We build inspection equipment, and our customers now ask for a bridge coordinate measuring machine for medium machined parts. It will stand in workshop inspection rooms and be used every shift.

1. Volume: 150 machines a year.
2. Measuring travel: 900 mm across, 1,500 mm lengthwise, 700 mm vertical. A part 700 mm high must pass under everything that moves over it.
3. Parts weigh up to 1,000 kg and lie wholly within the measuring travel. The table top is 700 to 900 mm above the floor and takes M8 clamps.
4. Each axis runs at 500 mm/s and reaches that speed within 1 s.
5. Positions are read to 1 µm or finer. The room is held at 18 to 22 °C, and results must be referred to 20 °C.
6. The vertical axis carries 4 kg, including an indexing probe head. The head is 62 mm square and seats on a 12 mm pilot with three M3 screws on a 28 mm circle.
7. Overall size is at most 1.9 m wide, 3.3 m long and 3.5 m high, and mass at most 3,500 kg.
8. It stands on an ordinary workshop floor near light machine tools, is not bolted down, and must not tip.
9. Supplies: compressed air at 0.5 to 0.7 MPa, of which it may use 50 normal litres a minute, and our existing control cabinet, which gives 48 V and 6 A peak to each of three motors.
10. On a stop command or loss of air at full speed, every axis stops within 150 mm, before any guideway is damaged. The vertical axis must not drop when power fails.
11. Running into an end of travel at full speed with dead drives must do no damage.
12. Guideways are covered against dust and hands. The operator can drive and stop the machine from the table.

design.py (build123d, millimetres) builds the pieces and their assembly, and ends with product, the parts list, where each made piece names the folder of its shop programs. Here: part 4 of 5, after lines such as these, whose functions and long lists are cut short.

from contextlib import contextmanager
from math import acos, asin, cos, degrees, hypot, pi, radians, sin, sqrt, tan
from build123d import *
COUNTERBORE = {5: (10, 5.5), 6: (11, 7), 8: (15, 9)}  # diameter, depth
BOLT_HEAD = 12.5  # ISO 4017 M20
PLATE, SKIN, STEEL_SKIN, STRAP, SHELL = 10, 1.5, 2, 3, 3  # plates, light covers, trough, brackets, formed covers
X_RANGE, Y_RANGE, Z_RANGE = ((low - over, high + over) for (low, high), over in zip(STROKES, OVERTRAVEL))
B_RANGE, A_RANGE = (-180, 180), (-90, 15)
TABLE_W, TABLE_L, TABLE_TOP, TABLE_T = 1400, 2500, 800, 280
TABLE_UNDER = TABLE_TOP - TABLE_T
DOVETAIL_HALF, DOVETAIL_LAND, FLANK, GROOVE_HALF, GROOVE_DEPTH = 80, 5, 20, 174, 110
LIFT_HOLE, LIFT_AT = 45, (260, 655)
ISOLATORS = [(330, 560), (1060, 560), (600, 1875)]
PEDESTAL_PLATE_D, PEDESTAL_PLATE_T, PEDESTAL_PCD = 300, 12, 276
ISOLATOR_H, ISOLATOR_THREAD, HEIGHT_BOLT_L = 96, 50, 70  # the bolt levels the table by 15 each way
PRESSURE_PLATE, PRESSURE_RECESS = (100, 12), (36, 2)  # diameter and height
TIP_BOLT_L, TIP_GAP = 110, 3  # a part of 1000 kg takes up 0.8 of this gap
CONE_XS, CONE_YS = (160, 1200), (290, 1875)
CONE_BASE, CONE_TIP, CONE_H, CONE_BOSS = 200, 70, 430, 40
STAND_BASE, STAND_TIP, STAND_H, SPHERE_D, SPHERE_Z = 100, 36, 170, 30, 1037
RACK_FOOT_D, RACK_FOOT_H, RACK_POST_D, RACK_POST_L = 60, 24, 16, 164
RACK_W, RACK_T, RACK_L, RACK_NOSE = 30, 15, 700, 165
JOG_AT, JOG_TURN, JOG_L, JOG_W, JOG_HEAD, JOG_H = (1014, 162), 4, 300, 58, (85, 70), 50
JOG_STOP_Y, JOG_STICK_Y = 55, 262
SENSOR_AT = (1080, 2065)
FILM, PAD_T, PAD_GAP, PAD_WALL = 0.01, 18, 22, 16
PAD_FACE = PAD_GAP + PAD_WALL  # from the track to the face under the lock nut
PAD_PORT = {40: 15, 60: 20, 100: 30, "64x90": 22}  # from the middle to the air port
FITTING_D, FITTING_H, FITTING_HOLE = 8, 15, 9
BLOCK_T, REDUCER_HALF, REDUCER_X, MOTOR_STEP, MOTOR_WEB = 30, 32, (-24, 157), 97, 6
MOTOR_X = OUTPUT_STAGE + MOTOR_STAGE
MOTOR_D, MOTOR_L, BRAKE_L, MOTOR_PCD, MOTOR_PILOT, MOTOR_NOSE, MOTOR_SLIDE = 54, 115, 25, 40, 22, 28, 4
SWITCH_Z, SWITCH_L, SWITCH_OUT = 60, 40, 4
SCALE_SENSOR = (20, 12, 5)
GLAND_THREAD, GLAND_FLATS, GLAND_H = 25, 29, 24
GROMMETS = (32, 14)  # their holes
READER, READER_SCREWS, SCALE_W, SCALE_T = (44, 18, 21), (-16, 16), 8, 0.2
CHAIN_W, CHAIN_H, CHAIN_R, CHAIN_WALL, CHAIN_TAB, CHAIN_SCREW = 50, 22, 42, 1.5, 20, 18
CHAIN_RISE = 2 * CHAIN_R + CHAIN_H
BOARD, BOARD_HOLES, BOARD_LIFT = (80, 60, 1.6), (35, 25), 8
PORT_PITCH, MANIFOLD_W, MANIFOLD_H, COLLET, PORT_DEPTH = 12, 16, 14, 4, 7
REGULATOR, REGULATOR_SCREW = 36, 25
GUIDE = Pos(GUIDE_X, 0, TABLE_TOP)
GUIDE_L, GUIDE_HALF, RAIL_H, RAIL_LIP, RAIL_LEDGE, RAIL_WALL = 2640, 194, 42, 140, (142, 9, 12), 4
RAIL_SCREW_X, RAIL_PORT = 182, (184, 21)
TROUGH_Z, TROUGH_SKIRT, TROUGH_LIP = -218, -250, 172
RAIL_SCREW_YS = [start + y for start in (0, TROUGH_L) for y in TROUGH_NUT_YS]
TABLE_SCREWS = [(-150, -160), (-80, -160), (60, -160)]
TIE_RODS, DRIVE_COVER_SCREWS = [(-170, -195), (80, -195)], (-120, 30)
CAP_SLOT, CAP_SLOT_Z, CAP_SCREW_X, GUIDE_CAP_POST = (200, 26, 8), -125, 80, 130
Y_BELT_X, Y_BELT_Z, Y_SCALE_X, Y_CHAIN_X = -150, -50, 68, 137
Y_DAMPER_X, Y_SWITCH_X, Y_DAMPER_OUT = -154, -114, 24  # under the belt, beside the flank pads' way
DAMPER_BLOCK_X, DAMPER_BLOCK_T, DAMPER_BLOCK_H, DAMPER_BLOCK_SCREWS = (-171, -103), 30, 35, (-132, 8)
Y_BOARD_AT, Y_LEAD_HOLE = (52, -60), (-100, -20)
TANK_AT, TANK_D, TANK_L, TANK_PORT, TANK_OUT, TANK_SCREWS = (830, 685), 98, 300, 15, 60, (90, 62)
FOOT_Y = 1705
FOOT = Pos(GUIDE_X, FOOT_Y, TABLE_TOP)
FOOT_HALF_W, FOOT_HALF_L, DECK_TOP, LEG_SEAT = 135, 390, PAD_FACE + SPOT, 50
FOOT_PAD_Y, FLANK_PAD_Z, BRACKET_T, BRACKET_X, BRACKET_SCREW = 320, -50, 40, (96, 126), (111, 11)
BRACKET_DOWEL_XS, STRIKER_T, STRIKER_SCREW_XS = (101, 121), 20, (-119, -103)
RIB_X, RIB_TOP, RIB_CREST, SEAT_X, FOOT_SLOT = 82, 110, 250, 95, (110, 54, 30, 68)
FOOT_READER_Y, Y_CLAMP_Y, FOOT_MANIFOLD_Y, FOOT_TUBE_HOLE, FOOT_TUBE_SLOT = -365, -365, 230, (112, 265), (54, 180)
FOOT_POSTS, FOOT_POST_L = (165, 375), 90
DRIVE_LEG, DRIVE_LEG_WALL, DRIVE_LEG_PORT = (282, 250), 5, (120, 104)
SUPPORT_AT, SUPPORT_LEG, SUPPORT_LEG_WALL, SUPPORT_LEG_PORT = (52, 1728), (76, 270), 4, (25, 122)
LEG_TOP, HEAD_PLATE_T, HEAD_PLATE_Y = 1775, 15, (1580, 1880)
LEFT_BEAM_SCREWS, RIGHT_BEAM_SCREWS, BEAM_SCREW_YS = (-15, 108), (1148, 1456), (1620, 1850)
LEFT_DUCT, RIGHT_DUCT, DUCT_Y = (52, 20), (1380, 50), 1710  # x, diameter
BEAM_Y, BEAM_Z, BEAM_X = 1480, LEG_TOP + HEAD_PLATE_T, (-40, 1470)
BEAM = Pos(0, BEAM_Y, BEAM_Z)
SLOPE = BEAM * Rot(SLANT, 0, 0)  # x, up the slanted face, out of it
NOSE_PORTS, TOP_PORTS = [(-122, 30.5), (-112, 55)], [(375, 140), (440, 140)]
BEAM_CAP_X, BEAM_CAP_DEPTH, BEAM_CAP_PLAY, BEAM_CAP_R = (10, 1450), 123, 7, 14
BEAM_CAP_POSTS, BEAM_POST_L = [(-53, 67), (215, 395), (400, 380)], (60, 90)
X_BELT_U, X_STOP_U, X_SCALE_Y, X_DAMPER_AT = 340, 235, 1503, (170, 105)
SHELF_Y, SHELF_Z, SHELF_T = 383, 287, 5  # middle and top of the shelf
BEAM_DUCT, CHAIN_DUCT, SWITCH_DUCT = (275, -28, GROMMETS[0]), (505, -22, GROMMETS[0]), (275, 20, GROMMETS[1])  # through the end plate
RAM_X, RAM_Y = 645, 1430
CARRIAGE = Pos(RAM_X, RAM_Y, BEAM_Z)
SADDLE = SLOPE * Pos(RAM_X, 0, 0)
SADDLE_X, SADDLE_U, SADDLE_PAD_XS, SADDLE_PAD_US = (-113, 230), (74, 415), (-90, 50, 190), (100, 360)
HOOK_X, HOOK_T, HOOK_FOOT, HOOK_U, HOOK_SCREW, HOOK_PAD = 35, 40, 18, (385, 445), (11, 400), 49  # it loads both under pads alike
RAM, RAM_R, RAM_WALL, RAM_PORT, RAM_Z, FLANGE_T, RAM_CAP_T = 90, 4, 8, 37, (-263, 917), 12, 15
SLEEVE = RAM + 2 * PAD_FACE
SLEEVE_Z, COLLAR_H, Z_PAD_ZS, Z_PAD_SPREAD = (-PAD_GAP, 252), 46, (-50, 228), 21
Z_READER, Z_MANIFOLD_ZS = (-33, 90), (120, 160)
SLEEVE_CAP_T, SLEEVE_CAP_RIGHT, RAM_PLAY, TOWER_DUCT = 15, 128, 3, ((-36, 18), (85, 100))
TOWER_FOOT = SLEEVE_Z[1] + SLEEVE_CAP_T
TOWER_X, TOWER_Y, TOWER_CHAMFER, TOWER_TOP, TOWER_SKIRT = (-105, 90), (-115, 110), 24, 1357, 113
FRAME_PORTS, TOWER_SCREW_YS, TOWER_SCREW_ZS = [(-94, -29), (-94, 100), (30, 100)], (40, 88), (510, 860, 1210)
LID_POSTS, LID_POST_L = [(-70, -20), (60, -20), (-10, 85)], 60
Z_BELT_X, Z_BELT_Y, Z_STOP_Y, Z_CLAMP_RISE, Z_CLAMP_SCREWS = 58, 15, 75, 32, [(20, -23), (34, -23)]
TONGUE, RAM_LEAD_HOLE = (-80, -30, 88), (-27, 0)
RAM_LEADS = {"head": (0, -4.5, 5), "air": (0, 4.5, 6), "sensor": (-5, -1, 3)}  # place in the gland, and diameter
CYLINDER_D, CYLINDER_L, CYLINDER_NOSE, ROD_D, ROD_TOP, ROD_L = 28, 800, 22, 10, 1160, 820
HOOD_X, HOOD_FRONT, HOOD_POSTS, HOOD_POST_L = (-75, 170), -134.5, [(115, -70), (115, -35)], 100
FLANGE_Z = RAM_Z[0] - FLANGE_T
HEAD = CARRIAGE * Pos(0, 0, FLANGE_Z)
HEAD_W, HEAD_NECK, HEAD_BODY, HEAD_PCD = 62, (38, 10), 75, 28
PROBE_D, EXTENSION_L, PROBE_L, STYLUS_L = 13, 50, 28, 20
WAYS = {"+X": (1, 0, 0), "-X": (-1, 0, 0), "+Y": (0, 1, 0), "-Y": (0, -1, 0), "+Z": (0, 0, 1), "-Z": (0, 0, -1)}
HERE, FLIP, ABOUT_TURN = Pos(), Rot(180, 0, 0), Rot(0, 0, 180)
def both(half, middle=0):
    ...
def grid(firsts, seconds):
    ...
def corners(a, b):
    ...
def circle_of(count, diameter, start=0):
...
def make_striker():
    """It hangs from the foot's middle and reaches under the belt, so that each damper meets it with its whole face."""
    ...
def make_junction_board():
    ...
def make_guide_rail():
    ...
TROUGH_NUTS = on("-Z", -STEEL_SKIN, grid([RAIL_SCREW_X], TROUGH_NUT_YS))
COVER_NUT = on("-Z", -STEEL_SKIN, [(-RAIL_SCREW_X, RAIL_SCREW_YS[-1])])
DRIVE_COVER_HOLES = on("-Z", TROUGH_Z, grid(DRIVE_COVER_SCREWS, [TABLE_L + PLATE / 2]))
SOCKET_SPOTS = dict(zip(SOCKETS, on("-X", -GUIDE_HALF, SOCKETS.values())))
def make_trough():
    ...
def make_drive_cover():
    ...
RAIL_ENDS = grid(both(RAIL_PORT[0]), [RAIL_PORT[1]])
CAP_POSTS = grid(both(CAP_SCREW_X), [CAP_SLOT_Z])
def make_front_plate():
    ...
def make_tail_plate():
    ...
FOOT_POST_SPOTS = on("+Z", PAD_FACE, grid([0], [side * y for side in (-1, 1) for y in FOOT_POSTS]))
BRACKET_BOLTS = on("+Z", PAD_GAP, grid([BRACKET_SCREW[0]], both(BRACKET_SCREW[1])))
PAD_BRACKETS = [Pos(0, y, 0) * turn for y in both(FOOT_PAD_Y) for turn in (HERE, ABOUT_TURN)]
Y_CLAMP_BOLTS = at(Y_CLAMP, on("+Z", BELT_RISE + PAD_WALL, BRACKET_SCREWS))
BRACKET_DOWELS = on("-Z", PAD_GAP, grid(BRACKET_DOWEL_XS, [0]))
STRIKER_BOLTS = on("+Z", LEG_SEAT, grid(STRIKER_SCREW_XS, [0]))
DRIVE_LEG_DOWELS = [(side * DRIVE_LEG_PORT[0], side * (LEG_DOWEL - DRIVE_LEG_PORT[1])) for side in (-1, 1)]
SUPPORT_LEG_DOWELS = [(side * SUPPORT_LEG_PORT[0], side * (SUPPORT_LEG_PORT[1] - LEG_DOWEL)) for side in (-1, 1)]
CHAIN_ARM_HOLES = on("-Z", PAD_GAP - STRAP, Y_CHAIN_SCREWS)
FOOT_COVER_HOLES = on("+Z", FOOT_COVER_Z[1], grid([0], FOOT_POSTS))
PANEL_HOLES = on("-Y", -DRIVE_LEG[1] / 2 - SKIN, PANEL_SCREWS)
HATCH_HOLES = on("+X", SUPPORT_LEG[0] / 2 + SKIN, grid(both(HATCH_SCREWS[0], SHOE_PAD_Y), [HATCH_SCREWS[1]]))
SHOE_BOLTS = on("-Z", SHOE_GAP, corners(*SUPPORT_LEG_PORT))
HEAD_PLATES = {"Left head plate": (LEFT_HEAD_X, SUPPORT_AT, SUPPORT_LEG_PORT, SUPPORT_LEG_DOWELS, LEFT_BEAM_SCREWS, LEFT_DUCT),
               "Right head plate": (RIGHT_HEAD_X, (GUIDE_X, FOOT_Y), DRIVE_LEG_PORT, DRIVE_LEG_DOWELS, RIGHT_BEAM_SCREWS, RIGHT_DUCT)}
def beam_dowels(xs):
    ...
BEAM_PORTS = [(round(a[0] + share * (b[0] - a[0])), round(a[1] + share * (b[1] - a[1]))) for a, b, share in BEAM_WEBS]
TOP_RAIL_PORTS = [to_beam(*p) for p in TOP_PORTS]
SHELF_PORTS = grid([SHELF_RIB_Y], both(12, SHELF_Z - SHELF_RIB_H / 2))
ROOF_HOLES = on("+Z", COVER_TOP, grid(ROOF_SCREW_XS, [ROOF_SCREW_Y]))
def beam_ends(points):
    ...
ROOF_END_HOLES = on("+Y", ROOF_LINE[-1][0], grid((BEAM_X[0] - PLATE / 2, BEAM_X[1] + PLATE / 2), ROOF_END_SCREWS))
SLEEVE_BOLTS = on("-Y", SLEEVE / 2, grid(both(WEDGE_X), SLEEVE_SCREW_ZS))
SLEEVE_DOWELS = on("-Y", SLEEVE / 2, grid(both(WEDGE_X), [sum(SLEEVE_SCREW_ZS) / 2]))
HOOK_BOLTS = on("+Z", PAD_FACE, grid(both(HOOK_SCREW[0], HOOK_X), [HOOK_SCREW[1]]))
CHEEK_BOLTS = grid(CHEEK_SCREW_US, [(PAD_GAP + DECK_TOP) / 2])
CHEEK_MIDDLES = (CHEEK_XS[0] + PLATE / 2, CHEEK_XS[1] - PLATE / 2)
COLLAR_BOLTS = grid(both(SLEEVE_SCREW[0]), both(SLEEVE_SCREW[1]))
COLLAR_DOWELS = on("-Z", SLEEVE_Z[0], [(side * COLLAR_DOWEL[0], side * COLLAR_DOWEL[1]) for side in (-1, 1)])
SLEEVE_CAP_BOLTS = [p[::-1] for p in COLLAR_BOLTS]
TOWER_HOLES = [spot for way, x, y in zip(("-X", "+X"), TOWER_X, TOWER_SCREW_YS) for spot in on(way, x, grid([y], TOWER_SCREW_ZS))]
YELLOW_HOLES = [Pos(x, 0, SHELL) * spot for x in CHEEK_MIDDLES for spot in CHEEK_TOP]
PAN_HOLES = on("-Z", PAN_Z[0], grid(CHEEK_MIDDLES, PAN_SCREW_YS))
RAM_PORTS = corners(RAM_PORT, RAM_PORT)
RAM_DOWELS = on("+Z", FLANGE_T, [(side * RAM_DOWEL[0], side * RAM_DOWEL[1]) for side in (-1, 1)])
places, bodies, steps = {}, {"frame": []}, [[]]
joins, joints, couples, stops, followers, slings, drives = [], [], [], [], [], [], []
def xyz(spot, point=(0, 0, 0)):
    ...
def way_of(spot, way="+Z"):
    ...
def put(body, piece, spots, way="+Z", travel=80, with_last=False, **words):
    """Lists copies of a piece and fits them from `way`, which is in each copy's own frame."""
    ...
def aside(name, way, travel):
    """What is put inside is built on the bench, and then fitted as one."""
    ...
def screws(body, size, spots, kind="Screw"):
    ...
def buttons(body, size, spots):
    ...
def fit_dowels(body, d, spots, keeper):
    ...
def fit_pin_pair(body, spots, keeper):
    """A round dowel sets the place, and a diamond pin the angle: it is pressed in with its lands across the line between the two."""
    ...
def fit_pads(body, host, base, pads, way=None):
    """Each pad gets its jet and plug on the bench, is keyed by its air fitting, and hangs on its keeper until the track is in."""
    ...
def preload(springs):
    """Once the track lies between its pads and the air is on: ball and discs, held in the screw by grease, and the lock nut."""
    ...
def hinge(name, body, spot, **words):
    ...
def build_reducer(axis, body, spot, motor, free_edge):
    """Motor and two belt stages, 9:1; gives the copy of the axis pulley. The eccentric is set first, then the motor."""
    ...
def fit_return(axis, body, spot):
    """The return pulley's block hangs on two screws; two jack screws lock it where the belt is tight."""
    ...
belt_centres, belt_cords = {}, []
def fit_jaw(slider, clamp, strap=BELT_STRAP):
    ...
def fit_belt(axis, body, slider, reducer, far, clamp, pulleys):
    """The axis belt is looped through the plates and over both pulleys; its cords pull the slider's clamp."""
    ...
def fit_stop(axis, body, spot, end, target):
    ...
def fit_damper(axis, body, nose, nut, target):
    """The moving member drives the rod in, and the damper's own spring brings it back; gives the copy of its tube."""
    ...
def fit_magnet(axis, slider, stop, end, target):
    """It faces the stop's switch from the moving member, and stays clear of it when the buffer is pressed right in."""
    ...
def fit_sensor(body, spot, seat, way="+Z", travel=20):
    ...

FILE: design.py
def fit_clips(body, piece, spots, seat):
    joins.extend([clip, seat, "glue"] for clip in put(body, piece, spots, travel=20))


def fit_reader(body, spot, way="-Z"):
    put(body, "Reader", spot, way)
    screws(body, "M3x20", at(spot, READER_HOLES))


def fit_board(body, spot):
    put(body, "Board post", at(spot, BOARD_POSTS), travel=20)
    put(body, "Junction board", spot * Pos(0, 0, BOARD_LIFT), travel=30)
    buttons(body, "M3x6", at(spot, BOARD_POSTS, BOARD_LIFT + BOARD[2]))


def fit_manifold(body, outlets, spot, spare=()):
    """`spare`: the mouths that are plugged."""
    manifold = put(body, f"Manifold {outlets}", spot, travel=30)
    screws(body, "M4x25", at(spot, manifold_holes(outlets), MANIFOLD_H))
    for k in spare:
        plug = put(body, f"Blanking plug {4 if k else 6}", spot * manifold_ports(outlets)[k], travel=12)
        joins.append([plug, manifold, "press"])  # the mouth's collet and O-ring hold it


def fit_bellows(piece, spot, body, slider, ends):
    bellows = put(slider, piece, spot)
    joins.extend([bellows, end, "glue"] for end in ends)  # hook-and-loop tape holds each end frame and peels off for service
    slings.append([bellows, body, slider])


def fasten_chain(body, spots, wall, screw):
    put(body, "Chain nut", [spot * Pos(0, 0, -CHAIN_WALL) * FLIP for spot in spots], "+X", 60)
    buttons(body, screw, at(HERE, spots, wall))


def fit_chain(axis, body, slider, spot, wall, screw):
    slings.append([put(body, axis + " chain", spot, in_place="threaded"), body, slider])
    fasten_chain(body, at(spot, CHAIN_FIXED), wall, screw)

def build_base():
    floor = [Pos(*p, 0) for p in ISOLATORS]
    lower = put("frame", "Pedestal plate", floor)
    tubes = put("frame", "Pedestal tube", at(HERE, floor, PEDESTAL_PLATE_T))
    upper = put("frame", "Pedestal plate", at(HERE, floor, PEDESTAL_H - PEDESTAL_PLATE_T))
    joins.extend([plate, tube, "weld"] for plate, tube in zip(lower + upper, tubes * 2))  # MIG fillets all round
    *front, rear = at(HERE, floor, PEDESTAL_H)
    put("frame", "Isolator", front)
    put("frame", "Rear isolator", rear)  # it carries up to 2500 kg, and the jolt of setting a part down
    screws("frame", "M8x20", each(floor, PEDESTAL_HOLES, PEDESTAL_H - PEDESTAL_PLATE_T + 8))
    under = TABLE_UNDER - PRESSURE_PLATE[1]
    put("frame", "Levelling nut", at(HERE, floor, PEDESTAL_H + ISOLATOR_H))
    jacks = put("frame", "Height bolt", at(HERE, floor, under + PRESSURE_RECESS[1] - BOLT_HEAD))
    plates = put("frame", "Pressure plate", at(HERE, floor, under))
    joins.extend([plate, jack, "rests"] for plate, jack in zip(plates, jacks))
    # The three isolators carry the table. The bolts of the four cones are locked clear of it and only keep it from tipping.
    cones = [Pos(*p, 0) for p in grid(CONE_XS, CONE_YS)]
    put("frame", "Cone", cones)
    put("frame", "Levelling nut", at(HERE, cones, CONE_H))
    put("frame", "Levelling bolt", at(HERE, cones, TABLE_UNDER - TIP_GAP - BOLT_HEAD), travel=120)
    table = put("frame", "Table", HERE)
    joins.extend([table, plate, "rests"] for plate in plates)
    joins.extend([insert, table, "glue"] for insert in put("frame", "Table insert", INSERTS))
    joins.append([put("frame", "Table plug", on("-Y", 0, [LIFT_AT])[0]), table, "press"])  # its ribs grip the hole
    joins.append([put("frame", "Y scale", GUIDE * Pos(0, FOOT_Y, 0) * Y_READER), table, "glue"])
    fit_clips("frame", "Lead clip", at(GUIDE, Y_CLIPS), table)
    fit_sensor("frame", GUIDE * Y_SENSOR, table)
    for piece, spot, holes in (("Air unit", AIR_UNIT, AIR_UNIT_HOLES), ("Air tank", TANK, TANK_HOLES)):
        put("frame", piece, spot)
        screws("frame", "M6x16", at(spot, holes, 3))
    return table


def fit_head_plate(name, leg, top):
    *_, port, dowels, beam_screws, _ = HEAD_PLATES[name]
    fit_pin_pair("bridge", at(top, on("+Z", 0, dowels)), leg)
    plate = put("bridge", name, top)
    screws("bridge", "M8x25", at(top, on("+Z", HEAD_PLATE_T - COUNTERBORE[8][1], corners(*port))))
    fit_pin_pair("bridge", beam_dowels(beam_screws), plate)


def build_legs():
    leg_top = Pos(0, 0, LEG_TOP - TABLE_TOP)
    with aside("drive leg", "-Y", 2300):
        foot = put("bridge", "Foot", FOOT)
        fit_pads("bridge", "Foot", FOOT, FOOT_PADS)
        fit_reader("bridge", FOOT * Y_READER)
        for k, spot in enumerate(at(FOOT, PAD_BRACKETS)):
            fit_dowels("bridge", 4, at(spot, BRACKET_DOWELS), foot)
            with aside(f"flank pad {k + 1}", "-Z", 120):
                put("bridge", "Pad bracket", spot)
                fit_pads("bridge", "Pad bracket", spot, [FLANK_PADS[k % 2]])
            screws("bridge", "M8x30", at(spot, BRACKET_BOLTS, PAD_WALL))
        striker = put("bridge", "Striker", FOOT, "-Z")
        screws("bridge", "M6x45", at(FOOT, STRIKER_BOLTS))
        faces = [on(way, y, [(Y_SWITCH_X, Y_DAMPER_Z)])[0] for way, y in zip(("-Y", "+Y"), both(STRIKER_T / 2))]
        joins.extend([magnet, striker, "glue"] for magnet in put("bridge", "Y magnet", at(FOOT, faces), travel=15))
        fit_pin_pair("bridge", at(FOOT, on("+Z", LEG_SEAT, DRIVE_LEG_DOWELS)), foot)
        leg = put("bridge", "Drive leg", FOOT * Pos(0, 0, LEG_SEAT))
        screws("bridge", "M8x45", at(FOOT, on("-Z", PAD_GAP, corners(*DRIVE_LEG_PORT))))
        fit_head_plate("Right head plate", leg, FOOT * leg_top)
        put("bridge", "Chain hanger", FOOT, "-Z")
        screws("bridge", "M5x12", at(FOOT, CHAIN_ARM_HOLES))
        for spot in FOOT_MANIFOLDS:
            fit_manifold("bridge", 3, FOOT * spot)
        put("bridge", f"Post {FOOT_POST_L}", at(FOOT, FOOT_POST_SPOTS), travel=150)
    preload("Flank springs")
    base = Pos(*SUPPORT_AT, TABLE_TOP)
    with aside("support leg", "+Z", 100):
        shoe = put("bridge", "Shoe", base)
        fit_pads("bridge", "Shoe", base, SHOE_PADS)
        fit_pin_pair("bridge", at(base, on("+Z", PAD_FACE, SUPPORT_LEG_DOWELS)), shoe)
        leg = put("bridge", "Support leg", base * Pos(0, 0, PAD_FACE))
        screws("bridge", "M8x40", at(base, SHOE_BOLTS, -COUNTERBORE[8][1]))
        put("bridge", "Leg hatch", base * Pos(0, 0, PAD_FACE), "+X", 20)
        buttons("bridge", "M4x6", at(base * Pos(0, 0, PAD_FACE), HATCH_HOLES))
        fit_head_plate("Left head plate", leg, base * leg_top)
    return foot, striker


def build_y_drive(foot, striker):
    for seat, nose, switch, end in zip(*(at(GUIDE, spots) for spots in (DAMPER_BLOCKS, Y_DAMPERS, Y_SWITCHES)), Y_RANGE):
        with aside(f"{'rear' if end > 0 else 'front'} damper block", "+Z", 130):
            put("frame", "Damper block", seat)
            tube = fit_damper("Y", "frame", nose, nose * Pos(0, 0, -Y_DAMPER_OUT - DAMPER_BLOCK_T) * FLIP, striker)
            put("frame", "Limit switch", switch, "-Z", 45)
            put("frame", "Lock nut", switch * Pos(0, 0, -DAMPER_BLOCK_T) * FLIP, travel=25)
        screws("frame", "M5x40", at(seat, DAMPER_BLOCK_HOLES, DAMPER_BLOCK_H - COUNTERBORE[5][1]))
        stops.append({"joint": "Y", "at": end, "between": [striker, tube]})
    with aside("front plate", "-Y", 100):
        front = put("frame", "Front plate", GUIDE)
        far = fit_return("Y", "frame", GUIDE * Y_RETURN)
    screws("frame", "M8x25", at(GUIDE, on("-Y", -PLATE, TABLE_SCREWS)))
    with aside("drive plate", "+Y", 100):
        put("frame", "Drive plate", GUIDE)
        put("frame", f"Grommet {GROMMETS[1]}", at(GUIDE, on("+Y", TABLE_L + PLATE, [Y_LEAD_HOLE])), travel=20)
        with aside("Y reducer", "+Y", 100):
            near = build_reducer("Y", "frame", GUIDE * Y_REDUCER, "Servo motor", 1)
        screws("frame", "M6x20", at(GUIDE * Y_REDUCER, REDUCER_EDGES[-1], PLATE))
        fit_board("frame", GUIDE * Y_BOARD)
    screws("frame", "M8x25", at(GUIDE, on("+Y", TABLE_L + PLATE, TABLE_SCREWS)))
    with aside("Y belt clamp", "-Y", 150):  # the belt lies in it already as it is closed and slid under the foot
        bracket = put("bridge", "Belt bracket", FOOT * Y_CLAMP)
        joins.extend([nut, bracket, "press"] for nut in put("bridge", "Clinch nut", at(FOOT * Y_CLAMP, BRACKET_HOLES), travel=20))
        fit_jaw("bridge", FOOT * Y_CLAMP)
    screws("bridge", "M5x25", at(FOOT, Y_CLAMP_BOLTS))
    fit_belt("Y", "frame", "bridge", GUIDE * Y_REDUCER, GUIDE * Y_RETURN, FOOT * Y_CLAMP, [near, far])
    with aside("trough", "+X", 150):
        for spot in TROUGHS:
            trough = put("frame", "Trough", spot, "+X")
            joins.extend([nut, trough, "press"] for nut in put("frame", "Clinch nut", at(spot, TROUGH_NUTS), travel=20))
        fit_chain("Y", "frame", "bridge", GUIDE * Y_CHAIN, STEEL_SKIN, "M4x8")
    screws("frame", "M8x20", each(TROUGHS, TROUGH_HOLES, STEEL_SKIN))
    fasten_chain("bridge", at(GUIDE * Y_CHAIN, chain_moving(Y_RANGE)), STRAP, "M4x8")
    put("frame", "Post 130", at(GUIDE, on("+Y", TABLE_L + PLATE, TIE_RODS)), travel=20)
    with aside("drive cover", "+Y", 200):
        cover = put("frame", "Drive cover", GUIDE)
        joins.append([put("frame", "Clinch nut", GUIDE * COVER_NUT[0], travel=20), cover, "press"])
        for name, spot in SOCKET_SPOTS.items():
            put("frame", name, GUIDE * spot, travel=30)
            put("frame", "Socket nut", GUIDE * spot * Pos(0, 0, -STEEL_SKIN) * FLIP, travel=30)
    buttons("frame", "M4x10", at(GUIDE, DRIVE_COVER_HOLES))
    rails = [GUIDE * Pos(0, GUIDE_L / 2, 0) * turn for turn in (HERE, ABOUT_TURN)]
    put("frame", "Guide rail", rails, "+X")
    screws("frame", "M5x50", at(GUIDE, on("+Z", RAIL_H, grid(both(RAIL_SCREW_X), RAIL_SCREW_YS))), "Countersunk screw")
    tail = put("frame", "Tail plate", GUIDE, "+Y")
    screws("frame", "M5x20", at(GUIDE, on("-Y", -PLATE, RAIL_ENDS) + on("+Y", GUIDE_L + PLATE, RAIL_ENDS + TIE_RODS)))
    fit_bellows("Front bellows", GUIDE * Rot(0, 0, 90), "frame", "bridge", (front, foot))
    fit_bellows("Rear bellows", GUIDE * Pos(0, GUIDE_L, 0) * Rot(0, 0, -90), "frame", "bridge", (tail, foot))
    ends = [GUIDE, GUIDE * Pos(0, GUIDE_L, 0) * ABOUT_TURN]
    posts = each(ends, on("-Y", -PLATE, CAP_POSTS))
    put("frame", "Post 130", posts, travel=20)
    put("frame", "Guide cap", ends, "-Y", 200)
    buttons("frame", "M5x12", at(HERE, posts, GUIDE_CAP_POST + SHELL))
    put("bridge", "Leg panel", FOOT, "-Y", 20)
    buttons("bridge", "M4x6", at(FOOT, PANEL_HOLES))
    covers = [FOOT, FOOT * ABOUT_TURN]
    put("bridge", "Foot cover", covers, "+Y", 350)
    buttons("bridge", "M5x12", each(covers, FOOT_COVER_HOLES))


def build_carriage():
    saddle = put("carriage", "Saddle", SADDLE)
    fit_pads("carriage", "Saddle", SADDLE, SADDLE_PADS)
    hook = SADDLE * Pos(HOOK_X, 0, 0)
    with aside("hook", way_of(SADDLE, "+Y"), 100):
        put("carriage", "Hook", hook)
        fit_pads("carriage", "Hook", hook, HOOK_PADS, "+X")
    put("carriage", "Chain arm", SADDLE)
    screws("carriage", "M8x35", at(SADDLE, HOOK_BOLTS, HOOK_FOOT + STRAP))
    put("carriage", "Belt bracket", SADDLE * X_CLAMP, "-Z")
    screws("carriage", "M5x12", at(SADDLE * X_CLAMP, BRACKET_HOLES))
    fit_board("carriage", SADDLE * Z_BOARD)
    fit_manifold("carriage", 6, SADDLE * SADDLE_MANIFOLD)
    fit_pin_pair("carriage", at(CARRIAGE, SLEEVE_DOWELS), saddle)
    sleeve = put("carriage", "Sleeve", CARRIAGE, "-Y")
    screws("carriage", "M8x30", at(CARRIAGE, SLEEVE_BOLTS, PAD_WALL))
    fit_reader("carriage", CARRIAGE * Z_READER_AT, "-Z")
    fit_pads("carriage", "Sleeve", CARRIAGE, ram_pads(Z_PAD_ZS[1]), "+Z")
    for spot, spare in zip(SLEEVE_MANIFOLDS, ((0, 2), (5,))):
        fit_manifold("carriage", 6, CARRIAGE * spot, spare)
    fit_pin_pair("carriage", at(CARRIAGE, COLLAR_DOWELS), sleeve)
    with aside("collar", "-Z", 100):
        put("carriage", "Collar", CARRIAGE)
        fit_pads("carriage", "Collar", CARRIAGE, ram_pads(Z_PAD_ZS[0]), "-Z")
        fit_pads("carriage", "Collar", CARRIAGE, UNDER_PADS)
        fit_reader("carriage", CARRIAGE * X_READER)
    screws("carriage", "M6x50", at(CARRIAGE, on("-Z", SLEEVE_Z[0] - COLLAR_H + COUNTERBORE[6][1], COLLAR_BOLTS)))
    cheeks = [put("carriage", "Cheek", SADDLE * Pos(x, 0, 0), way) for x, way in zip(CHEEK_MIDDLES, ("-X", "+X"))]
    screws("carriage", "M6x20", at(SADDLE, on("-X", CHEEK_XS[0], CHEEK_BOLTS) + on("+X", CHEEK_XS[1], CHEEK_BOLTS)))
    return cheeks


def build_beam():
    with aside("beam", "+Z", 200):
        beam = put("bridge", "Beam", BEAM)
        joins.append([put("bridge", "X scale", CARRIAGE * X_READER), beam, "glue"])
        fit_clips("bridge", "Lead clip", at(SLOPE, X_CLIPS), beam)
        fit_sensor("bridge", SLOPE * X_SENSOR, beam)
        with aside("carriage", "-X", 1000):
            cheeks = build_carriage()
        preload("Hook springs")
    screws("bridge", "M8x25", on("-Z", LEG_TOP, grid(LEFT_BEAM_SCREWS + RIGHT_BEAM_SCREWS, BEAM_SCREW_YS)))
    for spot, end, cheek in zip(X_STOPS, X_RANGE, cheeks):
        fit_stop("X", "bridge", SLOPE * spot, end, cheek)
        fit_magnet("X", "carriage", SLOPE * spot, end, cheek)
    with aside("left end plate", "-X", 150):
        left = put("bridge", "Left end plate", BEAM)
        fit_damper("X", "bridge", SLOPE * X_DAMPERS[0], SLOPE * on("+X", BEAM_X[0], [X_DAMPER_AT])[0], cheeks[0])
        far = fit_return("X", "bridge", SLOPE * X_RETURN)
    with aside("right end plate", "+X", 150):
        right = put("bridge", "Right end plate", BEAM)
        fit_damper("X", "bridge", SLOPE * X_DAMPERS[1], SLOPE * on("-X", BEAM_X[1], [X_DAMPER_AT])[0], cheeks[1])
        for *place, d in (BEAM_DUCT, CHAIN_DUCT, SWITCH_DUCT):
            put("bridge", f"Grommet {d}", at(SLOPE, on("+X", END_FACE, [place])), travel=20)
        with aside("X reducer", "+X", 100):
            near = build_reducer("X", "bridge", SLOPE * X_REDUCER, "Servo motor", 1)
        screws("bridge", "M6x20", at(SLOPE * X_REDUCER, REDUCER_EDGES[-1], PLATE))
        fit_board("bridge", SLOPE * X_BOARD)
        fit_manifold("bridge", 3, SLOPE * X_MANIFOLD, [2])
        put("bridge", "Regulator", SLOPE * X_REGULATOR)
        screws("bridge", "M4x12", at(SLOPE * X_REGULATOR, REGULATOR_HOLES, 4))
    screws("bridge", "M8x25", at(BEAM, beam_ends(BEAM_PORTS), PLATE))
    fit_belt("X", "bridge", "carriage", SLOPE * X_REDUCER, SLOPE * X_RETURN, SADDLE * X_CLAMP, [near, far])
    fit_jaw("carriage", SADDLE * X_CLAMP)
    with aside("chain shelf", "+Y", 150):
        put("bridge", "Chain shelf", BEAM)
        fit_chain("X", "bridge", "carriage", BEAM * X_CHAIN, SHELF_T, "M4x10")
    screws("bridge", "M5x20", at(BEAM, beam_ends(SHELF_PORTS), PLATE))
    fasten_chain("carriage", at(BEAM * X_CHAIN, chain_moving(X_RANGE)), STRAP, "M4x8")
    put("bridge", "Nose rail", BEAM, "-Y")
    put("bridge", "Top rail", BEAM)
    screws("bridge", "M5x20", at(BEAM, beam_ends(NOSE_PORTS + TOP_RAIL_PORTS), PLATE))
    fit_bellows("Left bellows", SLOPE * Pos(BEAM_X[0], 0, 0), "bridge", "carriage", (left, cheeks[0]))
    fit_bellows("Right bellows", SLOPE * Pos(RAM_X + CHEEK_XS[1], 0, 0), "bridge", "carriage", (right, cheeks[1]))
    put("bridge", "Roof", BEAM, (0, 1, 0.2), 150)
    buttons("bridge", "M4x8", at(BEAM, ROOF_HOLES + ROOF_END_HOLES))
    posts = at(BEAM, beam_ends(BEAM_CAP_POSTS), PLATE)
    for name, x, way, length, spots in zip(("Left", "Right"), BEAM_CAP_X, ("-X", "+X"), BEAM_POST_L, (posts[:3], posts[3:])):
        put("bridge", f"Post {length}", spots, travel=20)
        put("bridge", name + " beam cap", BEAM * Pos(x, 0, 0), way, 200)
        buttons("bridge", "M5x12", at(HERE, spots, length + SHELL))


def build_tower():
    with aside("tower", "+Z", 150):
        put("carriage", "Sleeve cap", CARRIAGE)
        fit_clips("carriage", "Cable clamp", at(CARRIAGE, TOWER_CLIPS), put("carriage", "Tower frame", CARRIAGE))
        screws("carriage", "M6x30", at(CARRIAGE, on("-Z", SLEEVE_Z[1], FRAME_PORTS)))
        with aside("Z reducer", "+X", 150):
            near = build_reducer("Z", "carriage", CARRIAGE * Z_REDUCER, "Brake motor", -1)
        screws("carriage", "M6x25", at(CARRIAGE * Z_REDUCER, REDUCER_EDGES[1], SLEEVE_CAP_T))
    screws("carriage", "M6x25", at(CARRIAGE, on("+Z", TOWER_FOOT, SLEEVE_CAP_BOLTS)))
    fit_stop("Z", "carriage", CARRIAGE * Z_STOPS[0], Z_RANGE[0], "Ram cap-1")
    with aside("ram", "+Z", 1600):
        ram = put("ram", "Ram", CARRIAGE)
        joins.append([put("ram", "Z scale", CARRIAGE * Z_READER_AT * Pos(-sum(Z_RANGE), 0, 0)), ram, "glue"])
        fit_sensor("ram", CARRIAGE * Z_SENSOR, ram, "+X", 450)
        with aside("counterbalance", "+Z", 850):
            cap = put("ram", "Ram cap", CARRIAGE)
            for spot, end in zip(Z_STOPS, Z_RANGE):
                fit_magnet("Z", "ram", CARRIAGE * spot, end, cap)
            with aside("cylinder", "-Z", 300):
                put("ram", "Cylinder", CARRIAGE * Pos(0, 0, RAM_Z[1]))
                put("carriage", "Piston rod", CARRIAGE * Pos(0, 0, ROD_TOP), with_last=True)
            put("ram", "Gland", CARRIAGE * Pos(*RAM_LEAD_HOLE, RAM_TOP), travel=20)
        screws("ram", "M5x25", at(CARRIAGE, on("+Z", RAM_TOP, RAM_PORTS)))
        put("ram", "Ram bracket", CARRIAGE)
        screws("ram", "M5x12", at(CARRIAGE, on("+Z", RAM_TOP + STRAP, Z_CLAMP_SCREWS)))
    preload("Ram springs")
    fit_stop("Z", "carriage", CARRIAGE * Z_STOPS[1], Z_RANGE[1], "Ram cap-1")
    put("carriage", "Hanging wire", CARRIAGE * Pos(0, 0, ROD_TOP))
    put("carriage", "Wire nut", CARRIAGE * Pos(0, 0, FRAME_TOP) * FLIP, "-Z")
    with aside("top plate", "+Z", 120):
        put("carriage", "Top plate", CARRIAGE)
        far = fit_return("Z", "carriage", CARRIAGE * Z_RETURN)
    top = CARRIAGE * Pos(0, 0, FRAME_TOP + PLATE)
    screws("carriage", "M6x25", at(top, on("+Z", 0, FRAME_PORTS)))
    put("carriage", "Wire nut", top)
    fit_belt("Z", "carriage", "ram", CARRIAGE * Z_REDUCER, CARRIAGE * Z_RETURN, CARRIAGE * Z_CLAMP, [near, far])
    fit_jaw("ram", CARRIAGE * Z_CLAMP, STRAP)
    put("carriage", "Pan", CARRIAGE, "-Z", 250)
    buttons("carriage", "M4x10", at(CARRIAGE, PAN_HOLES))
    put("carriage", "Yellow cover", SADDLE, way_of(SADDLE.inverse()), 1400)
    buttons("carriage", "M4x10", at(SADDLE, YELLOW_HOLES))
    put("carriage", "Tower cover", CARRIAGE, path=[[0, 0, 60], [0, -320, 0]])  # it comes off forward, under a low ceiling too
    buttons("carriage", "M4x6", at(CARRIAGE, TOWER_HOLES))
    lid_posts, hood_posts = at(top, on("+Z", 0, LID_POSTS)), at(CARRIAGE, on("+Z", TOWER_FOOT, HOOD_POSTS))
    put("carriage", f"Post {LID_POST_L}", lid_posts, travel=20)
    put("carriage", "Tower lid", CARRIAGE * Pos(0, 0, TOWER_TOP))
    put("carriage", f"Post {HOOD_POST_L}", hood_posts, travel=20)
    put("carriage", "Hood", CARRIAGE, "-Y", 350)
    buttons("carriage", "M5x12", at(HERE, lid_posts, LID_POST_L + SKIN) + at(HERE, hood_posts, HOOD_POST_L + SKIN))


def build_head():
    pivot = HEAD * PIVOT
    with aside("probe head", "-Z", 60):
        flange = put("ram", "Ram flange", HEAD)
        fit_dowels("ram", 4, at(HEAD, RAM_DOWELS), flange)
        fit_dowels("ram", 3, at(HEAD, HEAD_DOWEL), flange)
        body = put("ram", "Head body", HEAD, "-Z", 30)
        put("ram", "Head lamp", HEAD * on("-Y", -HEAD_W / 2, [(0, 12 - HEAD_BODY)])[0], with_last=True)
        rotor = put("B", "Head rotor", pivot, with_last=True)
        swivel = put("A", "Head swivel", pivot, with_last=True)
        screws("ram", "M3x20", at(HEAD, HEAD_HOLES, FLANGE_T))
    screws("ram", "M5x20", at(HEAD, on("-Z", COUNTERBORE[5][1], RAM_PORTS)))
    for piece, reach in (("Probe extension", 0), ("Touch probe", EXTENSION_L), ("Stylus", EXTENSION_L + PROBE_L)):
        put("A", piece, pivot * PROBE_MOUNT * Pos(0, 0, reach), travel=20)
    hinge("B", "ram", pivot, range=list(B_RANGE))
    hinge("A", "B", pivot * Rot(0, 90, 0), range=list(A_RANGE))
    # The head has no brakes: each axis locks on three rollers between balls, in steps of 7.5 degrees
    drives.extend({"joint": joint, "by": pair, "rated": 0.45, "peak": 0.45, "speed": 26, "brake": True}
                  for joint, pair in (("B", [body, rotor]), ("A", [rotor, swivel])))


def set_table(table):
    """The reference sphere, the probe rack, the joystick box and the sensor for the part's temperature."""
    screws("frame", "M8x30", [STAND * Pos(0, 0, 15)], "Stud")
    put("frame", "Sphere stand", STAND)
    put("frame", "Sphere stem", STAND * Pos(0, 0, STAND_H))
    put("frame", "Reference sphere", STAND * Pos(0, 0, STAND_H + SPHERE_RISE), with_last=True)
    feet = at(RACK, on("+Z", 0, RACK_POSTS))
    screws("frame", "M8x55", at(HERE, feet, RACK_FOOT_H + 15), "Stud")
    put("frame", "Rack foot", feet)
    put("frame", "Rack post", at(HERE, feet, RACK_FOOT_H))
    put("frame", "Rack bar", RACK * Pos(0, 0, RACK_FOOT_H + RACK_POST_L))
    screws("frame", "M6x20", at(HERE, feet, RACK_FOOT_H + RACK_POST_L + RACK_T - COUNTERBORE[6][1]))
    joins.append([put("frame", "Jog box", JOG), table, "rests"])
    for piece, y, z in (("Jog panel", 0, 0), ("Joystick", JOG_STICK_Y, 4), ("Stop collar", JOG_STOP_Y, 4), ("Stop button", JOG_STOP_Y, 18)):
        put("frame", piece, JOG * Pos(0, y, JOG_H + z), with_last=True)
    joins.append([put("frame", "Part sensor", Pos(*SENSOR_AT, TABLE_TOP)), table, "rests"])


def build():
    joints.extend({"name": name, "type": "slide", "on": under, "moves": body, "at": xyz(spot), "axis": list(WAYS["+" + name]), "range": list(stroke)}
                  for name, under, body, spot, stroke in (("Y", "frame", "bridge", FOOT, Y_RANGE), ("X", "bridge", "carriage", SADDLE * Pos(HOOK_X, X_STOP_U, 0), X_RANGE),
                                                          ("Z", "carriage", "ram", CARRIAGE, Z_RANGE)))
    table = build_base()
    foot, striker = build_legs()
    build_beam()
    build_y_drive(foot, striker)
    build_tower()
    build_head()
    set_table(table)


def copies(piece, shape):
    return [spot * shape for spot in places[piece]]


LEAD, TUBE = "black rubber", "#3f7fd0 plastic"
# The sockets on a junction board
BOARD_PLUGS = {"in": (-32, 0), "out": (32, 0), "Z reader": (-19, 25), "Y reader": (0, 25), "X reader": (19, 25),
               "tacho": (-22, -21), "limit 1": (-10, -21), "limit 2": (3, -21), "temperature": (19, -21)}
THREE_ABREAST = circle_of(3, 5, 90)  # thin leads in a small grommet


def via(body, base, *points):
    return [(body, (base * Pos(*p)).position) for p in points]


def out_of(body, spot, reach):
    """From a mouth straight outward."""
    return via(body, spot, (0, 0, 0), (0, 0, reach))


def into(body, spot, reach):
    return out_of(body, spot, reach)[::-1]


def to_board(body, board, plug, reach=35):
    return into(body, board * Pos(*BOARD_PLUGS[plug], BOARD_LIFT + BOARD[2]), reach)


def to_pad(body, base, pad, reach=22):
    return into(body, base * pad[1] * Pos(PAD_PORT[pad[0]], 0, FILM + PAD_T + FITTING_H), reach)


def lead(d, finish, points):
    """A cable through the points, bent at each of them to a little over three diameters."""
    runs = [b - a for (_, a), (_, b) in zip(points, points[1:])]
    wanted = [0] + [3.2 * d * tan(radians(a.get_angle(b)) / 2) for a, b in zip(runs, runs[1:])] + [0]
    room = [min(1, (run.length - 0.2) / (a + b + 1e-6)) for run, a, b in zip(runs, wanted, wanted[1:])]
    through = [(*points[0], runs[0])]
    for k, (body, corner) in enumerate(points[1:-1], 1):
        cut = wanted[k] * min(room[k - 1], room[k])
        ends = [(-cut, runs[k - 1]), (cut, runs[k])] if cut > 0.3 else [(0, runs[k])]
        through += [(body, corner + run.normalized() * length, run) for length, run in ends]
    through.append((*points[-1], runs[-1]))
    return {"d": d, "finish": finish, "through": [[body, [round(v, 2) for v in p], [round(v, 4) for v in run.normalized()]] for body, p, run in through]}

def through_chain(body, slider, base, stroke, lane):
    bend, low, high = chain_bend(stroke), CHAIN_H / 2, CHAIN_RISE - CHAIN_H / 2
    round_it = [(bend - x * CHAIN_R / cos(radians(22.5)), lane, CHAIN_RISE / 2 + z * CHAIN_R / cos(radians(22.5)))
                for x, z in (step((0, 0), a, 1) for a in (-67.5, -22.5, 22.5, 67.5))]
    return via(body, base, (40, lane, low), *round_it[:2]) + via(slider, base, *round_it[2:], (CHAIN_TAB - sum(stroke) / 2, lane, high))


def in_bundle(k):
    """Where the k-th cable lies in a round duct: one in the middle, six round it."""
    return step((0, 0), 60 * k, 9 * (k > 0))


def up_the_leg(k):
    """From the foot's slot up the drive leg and along the beam to its right end."""
    (a, b), (u, n, _) = in_bundle(k), BEAM_DUCT
    back, up = to_beam(u, n)
    return (via("bridge", FOOT, (FOOT_SLOT[0], 27 + 9 * k, 70))
            + via("bridge", BEAM, (RIGHT_DUCT[0] + a, DUCT_Y - BEAM_Y + b, -80), (RIGHT_DUCT[0] + a, DUCT_Y - BEAM_Y + b, 40),
                  (RIGHT_DUCT[0] + a, back + b, up - a), (END_FACE + 25 + 6 * k, back + b, up - a)))


def to_the_bridge(k, lane):
    """Along the trough, through its chain and up the leg."""
    x, floor = Y_CHAIN_X - lane, TROUGH_Z + STEEL_SKIN + CHAIN_H / 2
    return (via("frame", GUIDE, (x, TABLE_L - 80, floor)) + through_chain("frame", "bridge", GUIDE * Y_CHAIN, Y_RANGE, lane)
            + via("bridge", FOOT, (x, 27 + 9 * k, floor + 2 * CHAIN_R), (FOOT_SLOT[0], 27 + 9 * k, -30)) + up_the_leg(k))


def to_the_carriage(k, lane, x, turn_in):
    """From the right end cap along the shelf and through its chain, to the saddle at x."""
    (a, b), (u, n, _) = in_bundle(k), CHAIN_DUCT
    return (via("bridge", SLOPE, (END_FACE + turn_in, u + 0.9 * a, n + 0.9 * b), (BEAM_X[1] - 30, u + 0.9 * a, n + 0.9 * b))
            + via("bridge", BEAM, (BEAM_X[1] - 140, SHELF_Y + lane, SHELF_Z + CHAIN_H / 2))
            + through_chain("bridge", "carriage", BEAM * X_CHAIN, X_RANGE, lane)
            + via("carriage", BEAM, (RAM_X + x, SHELF_Y + lane, SHELF_Z + CHAIN_RISE - CHAIN_H / 2)))


def to_the_ram(x, side, name):
    """Up the tower's back, down in a loop beside the ram and in through the gland on its cap."""
    (a, b, _), over = RAM_LEADS[name], RAM_TOP + GLAND_H + 22
    return (via("carriage", SADDLE, (x + 20, 325 + side, 78)) + via("carriage", CARRIAGE, (x, 140, 205), (x, 92, 232), (x, 92, 290), (x, 98, 320),
            (x, 98, 700), (-78, 97, 770 + side), (-89, 75, 800 + side), (-89, LOOP_Y + side, 800 + side), (-89, LOOP_Y + side, LOOP_BOTTOM))
            + via("ram", CARRIAGE, (-64, -34 + side, LOOP_BOTTOM), (-64, -34 + side, over), (RAM_LEAD_HOLE[0] + a, b, over), (RAM_LEAD_HOLE[0] + a, b, RAM_Z[1] - 10)))


def socket(name, shift=0, outside=False):
    spot = GUIDE * SOCKET_SPOTS[name] * Pos(shift, 0, 0)
    return into("frame", spot * Pos(0, 0, 4), 45) if outside else out_of("frame", spot * Pos(0, 0, -14) * FLIP, 40)


def motor_plug(reducer, k, length=MOTOR_L):
    return reducer * Pos(MOTOR_X, 0, -MOTOR_WEB) * Rot(0, 0, 90) * motor_plugs(length)[k]


def switch_tail(body, face, reach=18):
    return out_of(body, face * Pos(0, 0, SWITCH_OUT - SWITCH_L) * FLIP, reach)


def stop_switch(body, stop, reach=18):
    return switch_tail(body, stop * on("+X", 0, [(0, SWITCH_Z)])[0], reach)


def sensor_tail(body, sensor):
    return out_of(body, sensor * on("+X", SCALE_SENSOR[0] / 2, [(0, SCALE_SENSOR[2] / 2)])[0], 15)


def reader_end(body, reader, side):
    return out_of(body, reader * on("+X" if side > 0 else "-X", side * READER[0] / 2, [(0, PAD_GAP / 2)])[0], 28)


def base_leads():
    board, reducer = GUIDE * Y_BOARD, GUIDE * Y_REDUCER
    bay = lambda *points: via("frame", GUIDE, *points)
    room = lambda *points: via("frame", HERE, *points)
    floor, (x, z) = 3 - GROOVE_DEPTH, Y_LEAD_HOLE
    holes = [bay((x + a, TABLE_L - 30, floor), (x + a, TABLE_L - 15, z + b), (x + a, TABLE_L + 55, z + b)) for a, b in THREE_ABREAST]
    front_switch, tank_end = Y_SWITCHES[0].position.Y - SWITCH_L - 20, TANK_L / 2 + TANK_PORT
    return [
        lead(6, LEAD, socket("Power socket", -5) + bay((-90, 2605, -190)) + into("frame", motor_plug(reducer, 1), 45)),
        lead(3, LEAD, out_of("frame", motor_plug(reducer, 0), 15) + bay((74, 2575, -150)) + to_board("frame", board, "tacho")),
        lead(7, LEAD, socket("Signal socket") + bay((-60, 2598, -155), (84, 2598, -125)) + to_board("frame", board, "in", 70)),
        lead(5, LEAD, socket("Jog socket") + bay((-100, 2556, -165), (-100, 2580, -140), (-105, 2580, -100)) + socket("Control socket", -5)[::-1]),
        lead(3, LEAD, socket("Sensor socket") + bay((-122, 2565, -141), (-122, 2585, -128), (-122, 2585, -100)) + socket("Control socket")[::-1]),
        lead(4, LEAD, socket("Valve socket") + socket("Control socket", 5)[::-1]),
        lead(3, LEAD, switch_tail("frame", GUIDE * Y_SWITCHES[0]) + bay((Y_LEAD_X + 1.5, front_switch, floor), (Y_LEAD_X + 1.5, TABLE_L - 80, floor))
             + holes[2] + to_board("frame", board, "limit 1", 45)),
        lead(3, LEAD, switch_tail("frame", GUIDE * Y_SWITCHES[1]) + bay((Y_SWITCH_X, TABLE_L - 240, floor)) + holes[1] + to_board("frame", board, "limit 2", 38)),
        lead(3, LEAD, sensor_tail("frame", GUIDE * Y_SENSOR) + bay((Y_LEAD_X - 1.5, TABLE_L / 2 + 80, floor), (Y_LEAD_X - 1.5, TABLE_L - 100, floor))
             + holes[0] + to_board("frame", board, "temperature", 52)),
        lead(6, "#e0b020 rubber", via("frame", JOG, (0, -25, JOG_H / 2), (0, -55, JOG_H / 2))
             + room((1068, 35, TABLE_TOP + 5), (1085, -22, TABLE_TOP + 5), (1085, -35, 640), (1040, -35, 260), (840, 150, 3), (830, 2400, 3), (1040, 2550, 300))
             + socket("Jog socket", outside=True)),
        lead(3, LEAD, room((SENSOR_AT[0], SENSOR_AT[1] + 22, TABLE_TOP + 6), (SENSOR_AT[0], 2150, TABLE_TOP + 2), (SENSOR_AT[0], TABLE_L + 25, TABLE_TOP + 2))
             + socket("Sensor socket", outside=True)),
        lead(4, LEAD, via("frame", AIR_UNIT, (-80, -8, 28), (-80, 20, 28), (-140, 20, 85)) + via("frame", TANK, (-tank_end, 70, 85))
             + socket("Valve socket", outside=True)),
        lead(8, TUBE, via("frame", AIR_UNIT, (-99.5, -50, 28), (-115, -50, 28)) + via("frame", TANK, (tank_end + 15, 0, TANK_OUT), (tank_end, 0, TANK_OUT))),
        lead(8, TUBE, via("frame", TANK, (-tank_end, 0, TANK_OUT), (-tank_end - 20, 0, TANK_OUT)) + socket("Air bulkhead", outside=True))]


def trunk_leads():
    y_board, x_board, z_board = GUIDE * Y_BOARD, SLOPE * X_BOARD, SADDLE * Z_BOARD
    bay = lambda *points: via("frame", GUIDE, *points)
    saddle = lambda *points: via("carriage", SADDLE, *points)
    return [
        lead(6, LEAD, socket("Power socket") + bay((Y_CHAIN_X, 2620, -170)) + to_the_bridge(0, 0)[:-1]
             + via("bridge", SLOPE, (END_FACE + 67, *BEAM_DUCT[:2])) + into("bridge", motor_plug(SLOPE * X_REDUCER, 1), 40)),
        lead(6, LEAD, socket("Power socket", 5) + bay((Y_CHAIN_X + 8, 2628, -170)) + to_the_bridge(3, -8) + to_the_carriage(3, 17, 212, 43)
             + saddle((212, 470, 78), (212, 256, 78)) + into("carriage", motor_plug(CARRIAGE * Z_REDUCER, 1, MOTOR_L + BRAKE_L), 29)),
        lead(7, LEAD, to_board("frame", y_board, "out", 55)[::-1] + bay((Y_CHAIN_X - 17, 2575, -110)) + to_the_bridge(5, 17)
             + via("bridge", SLOPE, (END_FACE + 70, 340, 10)) + to_board("bridge", x_board, "in", 62)),
        lead(7, LEAD, to_board("bridge", x_board, "out", 55)[::-1] + to_the_carriage(2, 9, 190, 62)
             + saddle((190, 470, 90), (190, 260, 90)) + to_board("carriage", z_board, "in", 42)),
        lead(5, LEAD, socket("Head socket") + bay((-60, 2615, -175), (Y_CHAIN_X - 8, 2600, -175)) + to_the_bridge(4, 8) + to_the_carriage(4, -9, 108, 49)
             + saddle((108, 470, 78), (108, 322, 78)) + to_the_ram(-30, -4, "head")[:-1]
             + via("ram", CARRIAGE, (RAM_LEAD_HOLE[0], RAM_LEADS["head"][1], 0), (0, 0, RAM_Z[0] + 40), (0, 0, FLANGE_Z)))]


def bridge_leads():
    board = SLOPE * X_BOARD
    slope = lambda *points: via("bridge", SLOPE, *points)
    u, n, _ = SWITCH_DUCT
    holes = [slope((BEAM_X[1] - 14, u + a, n + b), (END_FACE + 76, u + a, n + b)) for a, b in THREE_ABREAST]
    along = lambda start, side: slope((start, X_LEAD_U + side, 1), (BEAM_X[1] - 70, X_LEAD_U + side, 1))
    return [
        lead(4, LEAD, reader_end("bridge", FOOT * Y_READER, 1) + via("bridge", FOOT, (Y_SCALE_X, -20, 15), (Y_SCALE_X, 81, 15), (FOOT_SLOT[0], 81, 15))
             + up_the_leg(6) + slope((END_FACE + 78, 330, 20)) + to_board("bridge", board, "Y reader", 68)),
        lead(3, LEAD, out_of("bridge", motor_plug(SLOPE * X_REDUCER, 0), 16) + slope((END_FACE + 80, 240, 0)) + to_board("bridge", board, "tacho", 70)),
        lead(3, LEAD, stop_switch("bridge", SLOPE * X_STOPS[0], 14) + along(-17, 1.5) + holes[2] + to_board("bridge", board, "limit 1", 66)),
        lead(3, LEAD, stop_switch("bridge", SLOPE * X_STOPS[1], 12) + holes[0] + to_board("bridge", board, "limit 2", 66)),
        lead(3, LEAD, sensor_tail("bridge", SLOPE * X_SENSOR) + along(X_SENSOR.position.X + 80, -1.5) + holes[1] + to_board("bridge", board, "temperature", 66))]


def carriage_leads():
    board = SADDLE * Z_BOARD
    car = lambda *points: via("carriage", CARRIAGE, *points)
    duct = lambda x, y: car((x, 92, 300), (x, 92, 246), (x, y, 246), (112, y, 246))
    return [
        lead(4, LEAD, reader_end("carriage", CARRIAGE * X_READER, 1) + car((160, 48, -11), (115, 50, 100), (115, 50, 140)) + to_board("carriage", board, "X reader")),
        lead(4, LEAD, reader_end("carriage", CARRIAGE * Z_READER_AT, -1) + car((-56, 56, 38), (40, 56, 38), (60, 64, 38), (140, 64, 38), (145, 62, 140))
             + to_board("carriage", board, "Z reader")),
        lead(3, LEAD, out_of("carriage", motor_plug(CARRIAGE * Z_REDUCER, 0, MOTOR_L + BRAKE_L), 20) + to_board("carriage", board, "tacho")),
        lead(3, LEAD, stop_switch("carriage", CARRIAGE * Z_STOPS[0]) + duct(-12, 130) + to_board("carriage", board, "limit 1")),
        lead(3, LEAD, stop_switch("carriage", CARRIAGE * Z_STOPS[1]) + car((-6, 98, FRAME_TOP - 85), (-6, 98, 330)) + duct(-6, 125) + to_board("carriage", board, "limit 2")),
        lead(3, LEAD, to_board("carriage", board, "temperature")[::-1] + duct(-16, 135)[:0:-1] + to_the_ram(-16, -10, "sensor")[3:]
             + sensor_tail("ram", CARRIAGE * Z_SENSOR)[::-1])]


def bridge_tubes():
    foot = lambda *points: via("bridge", FOOT, *points)
    slope = lambda *points: via("bridge", SLOPE, *points)
    front, rear = (at(FOOT * spot, manifold_ports(3)) for spot in FOOT_MANIFOLDS)
    beam, x = at(SLOPE * X_MANIFOLD, manifold_ports(3)), FOOT_TUBE_SLOT[0]
    dip = lambda side, end: foot((side * x, end * 125, 8), (side * x, end * 155, 8), (side * x, end * 200, DECK_TOP + 7))
    regulator = [SLOPE * X_REGULATOR * spot for spot in on("-X", -REGULATOR / 2, [(0, 20)]) + on("+X", REGULATOR / 2, [(0, 20)])]
    lane, floor = -17, TROUGH_Z + STEEL_SKIN + CHAIN_H / 2
    (a, b), (back, up) = in_bundle(2), to_beam(*BEAM_DUCT[:2])
    tubes = [
        lead(6, TUBE, socket("Air bulkhead") + via("frame", GUIDE, (Y_CHAIN_X - lane, 2620, -135), (Y_CHAIN_X - lane, TABLE_L - 80, floor))
             + through_chain("frame", "bridge", GUIDE * Y_CHAIN, Y_RANGE, lane) + foot((Y_CHAIN_X - lane, 90, floor + 2 * CHAIN_R), (100, 92, 8), (x, 100, 8))
             + dip(1, 1)[1:] + into("bridge", rear[-1], x - 34)),
        lead(6, TUBE, out_of("bridge", rear[0], x - 34) + dip(-1, 1)[::-1] + dip(-1, -1) + into("bridge", front[-1], x - 34)),
        lead(6, TUBE, out_of("bridge", front[0], x - 34) + dip(1, -1)[::-1] + foot((x, 36, 8), (FOOT_SLOT[0], 36, 8)) + up_the_leg(1)
             + slope((END_FACE + 25, 305, -18)) + into("bridge", beam[0], 10)),
        lead(4, TUBE, out_of("bridge", beam[1], 15) + slope((END_FACE + 30, 335, 12)) + up_the_leg(2)[-1:]
             + via("bridge", BEAM, (BEAM_X[1] - 30, back + b, up - a), (RIGHT_DUCT[0] - 60, DUCT_Y - BEAM_Y, 150), (LEFT_DUCT[0], DUCT_Y - BEAM_Y, 40))
             + to_pad("bridge", Pos(*SUPPORT_AT, TABLE_TOP), SHOE_PADS[0], 200)),
        lead(4, TUBE, out_of("bridge", beam[3], 25) + slope((END_FACE + 20, 440, 30)) + into("bridge", regulator[0], 18)),
        lead(6, TUBE, out_of("bridge", regulator[1], 21) + slope((END_FACE + 62, 549, 35)) + to_the_carriage(5, -17, 96, 62)
             + via("carriage", SADDLE, (96, 470, 78), (96, 328, 78)) + to_the_ram(-22, 4, "air")),
        lead(6, TUBE, out_of("bridge", beam[-1], 18) + slope((END_FACE + 32, 455, -18)) + to_the_carriage(0, 0, 200, 32)
             + via("carriage", SADDLE, (200, 470, 60), (219, 330, 56)) + into("carriage", at(SADDLE * SADDLE_MANIFOLD, manifold_ports(6))[-1], 22))]
    for half, ports in ((FOOT * ABOUT_TURN, front), (FOOT, rear)):
        tubes.append(lead(4, TUBE, out_of("bridge", ports[2], 9) + via("bridge", half, (0, 268, 78)) + to_pad("bridge", half, FOOT_PADS[1], 45)))
        for side, port, turn in ((-1, ports[1], ABOUT_TURN), (1, ports[3], HERE)):
            hole = (side * FOOT_TUBE_HOLE[0], FOOT_TUBE_HOLE[1])
            tubes.append(lead(4, TUBE, out_of("bridge", port, 20) + via("bridge", half, (side * 40, hole[1], 118), (*hole, 118), (*hole, FLANK_PAD_Z))
                              + to_pad("bridge", half * Pos(0, FOOT_PAD_Y, 0) * turn, FLANK_PADS[0])))
    return tubes


def carriage_tubes():
    car = lambda *points: via("carriage", CARRIAGE, *points)
    saddle = lambda *points: via("carriage", SADDLE, *points)
    mouth = lambda port, reach=14: out_of("carriage", port, reach)
    main = at(SADDLE * SADDLE_MANIFOLD, manifold_ports(6))
    lower, upper = (at(CARRIAGE * spot, manifold_ports(6)) for spot in SLEEVE_MANIFOLDS)
    ring = SLEEVE / 2 + 17
    tubes = [
        lead(6, TUBE, mouth(main[0], 19) + saddle((74, 215, 72)) + car((92, 100, Z_MANIFOLD_ZS[1])) + into("carriage", upper[-1], 20)),
        lead(6, TUBE, mouth(upper[0], 20) + into("carriage", lower[-1], 20)),
        lead(4, TUBE, mouth(main[1]) + saddle((105, 315, 60), (SADDLE_PAD_XS[0], 315, 60)) + to_pad("carriage", SADDLE, SADDLE_PADS[0], 27)),
        lead(4, TUBE, mouth(main[2], 8) + saddle((118, 300, 54), (112, SADDLE_PAD_US[1], 58)) + to_pad("carriage", SADDLE, SADDLE_PADS[2], 25)),
        lead(4, TUBE, mouth(main[3], 6) + saddle((122, 290, 62), (118, 390, 62), (105, 455, 30), (105, 448, -25), (105, 425, -62), (105, 444, -90))
             + to_pad("carriage", SADDLE * Pos(HOOK_X, 0, 0), HOOK_PADS[0])),
        lead(4, TUBE, mouth(main[4]) + saddle((160, 276, 76), (183, 215, 72), (183, 90, 72)) + car((178, 45, 60), (178, 45, -64), (178, 132, -64), (-20, 132, -64))
             + to_pad("carriage", CARRIAGE, UNDER_PADS[0], 27)),
        lead(4, TUBE, mouth(main[5]) + saddle((172, 276, 76), (189, 220, 68), (189, 90, 72)) + car((188, 45, 60), (188, 45, -57), (188, 90, -57))
             + to_pad("carriage", CARRIAGE, UNDER_PADS[1], 24)),
        lead(4, TUBE, mouth(main[6]) + saddle((184, 276, 76), (203, 225, 66)) + to_pad("carriage", SADDLE, SADDLE_PADS[1], 30))]
    for ports, z, side, order in ((upper, Z_PAD_ZS[1], 1, (1, 2, 3, 4, 6)), (lower, Z_PAD_ZS[0], -1, (6, 5, 4, 3, 1))):
        front_left, front_right, left, right, rear = ram_pads(z)
        reach = 14 if side > 0 else 120
        ways = [(left, [(90, -ring + 3), (3 - ring, 3 - ring), (3 - ring, -15)]), (front_left, [(90, -ring), (-36, -ring)]), (front_right, [(90, -ring), (36, -ring)])]
        for k, (pad, plan) in enumerate(ways):
            start = mouth(ports[order[k]], reach + 5 * k)
            level = start[1][1].Z - BEAM_Z
            tubes.append(lead(4, TUBE, start + car(*[(*p, level) for p in plan]) + to_pad("carriage", CARRIAGE, pad, 19 if pad is left else 22)))
        tubes.append(lead(4, TUBE, mouth(ports[order[3]], reach - 4) + car((106, -10, z - side * 28)) + to_pad("carriage", CARRIAGE, right, 28)))
        behind = [(90, 75, 236), (72, 117, 245), (40, 117, 245)] if side > 0 else [(90, 104, z - 4)]
        tubes.append(lead(4, TUBE, mouth(ports[order[4]], 64 if side > 0 else 162) + car(*behind) + to_pad("carriage", CARRIAGE, rear, 30)))
    return tubes


def cables():
    return base_leads() + trunk_leads() + bridge_leads() + carriage_leads() + bridge_tubes() + carriage_tubes() + belt_cords


if __name__ == "__main__":
    build()
    assembly = Compound(children=[
        *copies("Table insert", make_table_insert()),  # Table insert
        *copies("Pedestal tube", make_pedestal_tube()),  # Pedestal tube
        *copies("Pedestal plate", make_pedestal_plate()),  # Pedestal plate
        *copies("Cone", make_cone()),  # Cone
        *copies("Pressure plate", make_pressure_plate()),  # Pressure plate
        *copies("Sphere stand", make_sphere_stand()),  # Sphere stand
        *copies("Rack foot", make_rack_foot()),  # Rack foot
        *copies("Rack post", make_rack_post()),  # Rack post
        *copies("Rack bar", make_rack_bar()),  # Rack bar
        *copies("Pad 40", make_pad(40)),  # Pad 40
        *copies("Pad 60", make_pad(60)),  # Pad 60
        *copies("Pad 100", make_pad(100)),  # Pad 100
        *copies("Pad 64x90", make_long_pad()),  # Pad 64x90
        *copies("Pad screw", make_pad_screw()),  # Pad screw
        *copies("Preload screw", make_preload_screw()),  # Preload screw
        *copies("Reducer block", make_reducer_block()),  # Reducer block
        *copies("Eccentric", make_eccentric()),  # Eccentric
        *copies("Return block", make_return_block()),  # Return block
        *copies("Output shaft", make_shaft("Output shaft")),  # Output shaft
        *copies("Middle shaft", make_shaft("Middle shaft")),  # Middle shaft
        *copies("Return shaft", make_shaft("Return shaft")),  # Return shaft
        *copies("Belt jaw", make_belt_jaw()),  # Belt jaw
        *copies("Belt bracket", make_belt_bracket()),  # Belt bracket
        *copies("Stop bracket", make_stop_bracket()),  # Stop bracket
        *copies("Damper block", make_damper_block()),  # Damper block
        *copies("Striker", make_striker()),  # Striker
        *copies("Junction board", make_junction_board()),  # Junction board
        *copies("Guide rail", make_guide_rail()),  # Guide rail
        *copies("Trough", edges_broken(make_trough(), STEEL_SKIN)),  # Trough
        *copies("Drive cover", edges_broken(make_drive_cover(), STEEL_SKIN)),  # Drive cover
        *copies("Front plate", make_front_plate()),  # Front plate
        *copies("Tail plate", make_tail_plate()),  # Tail plate
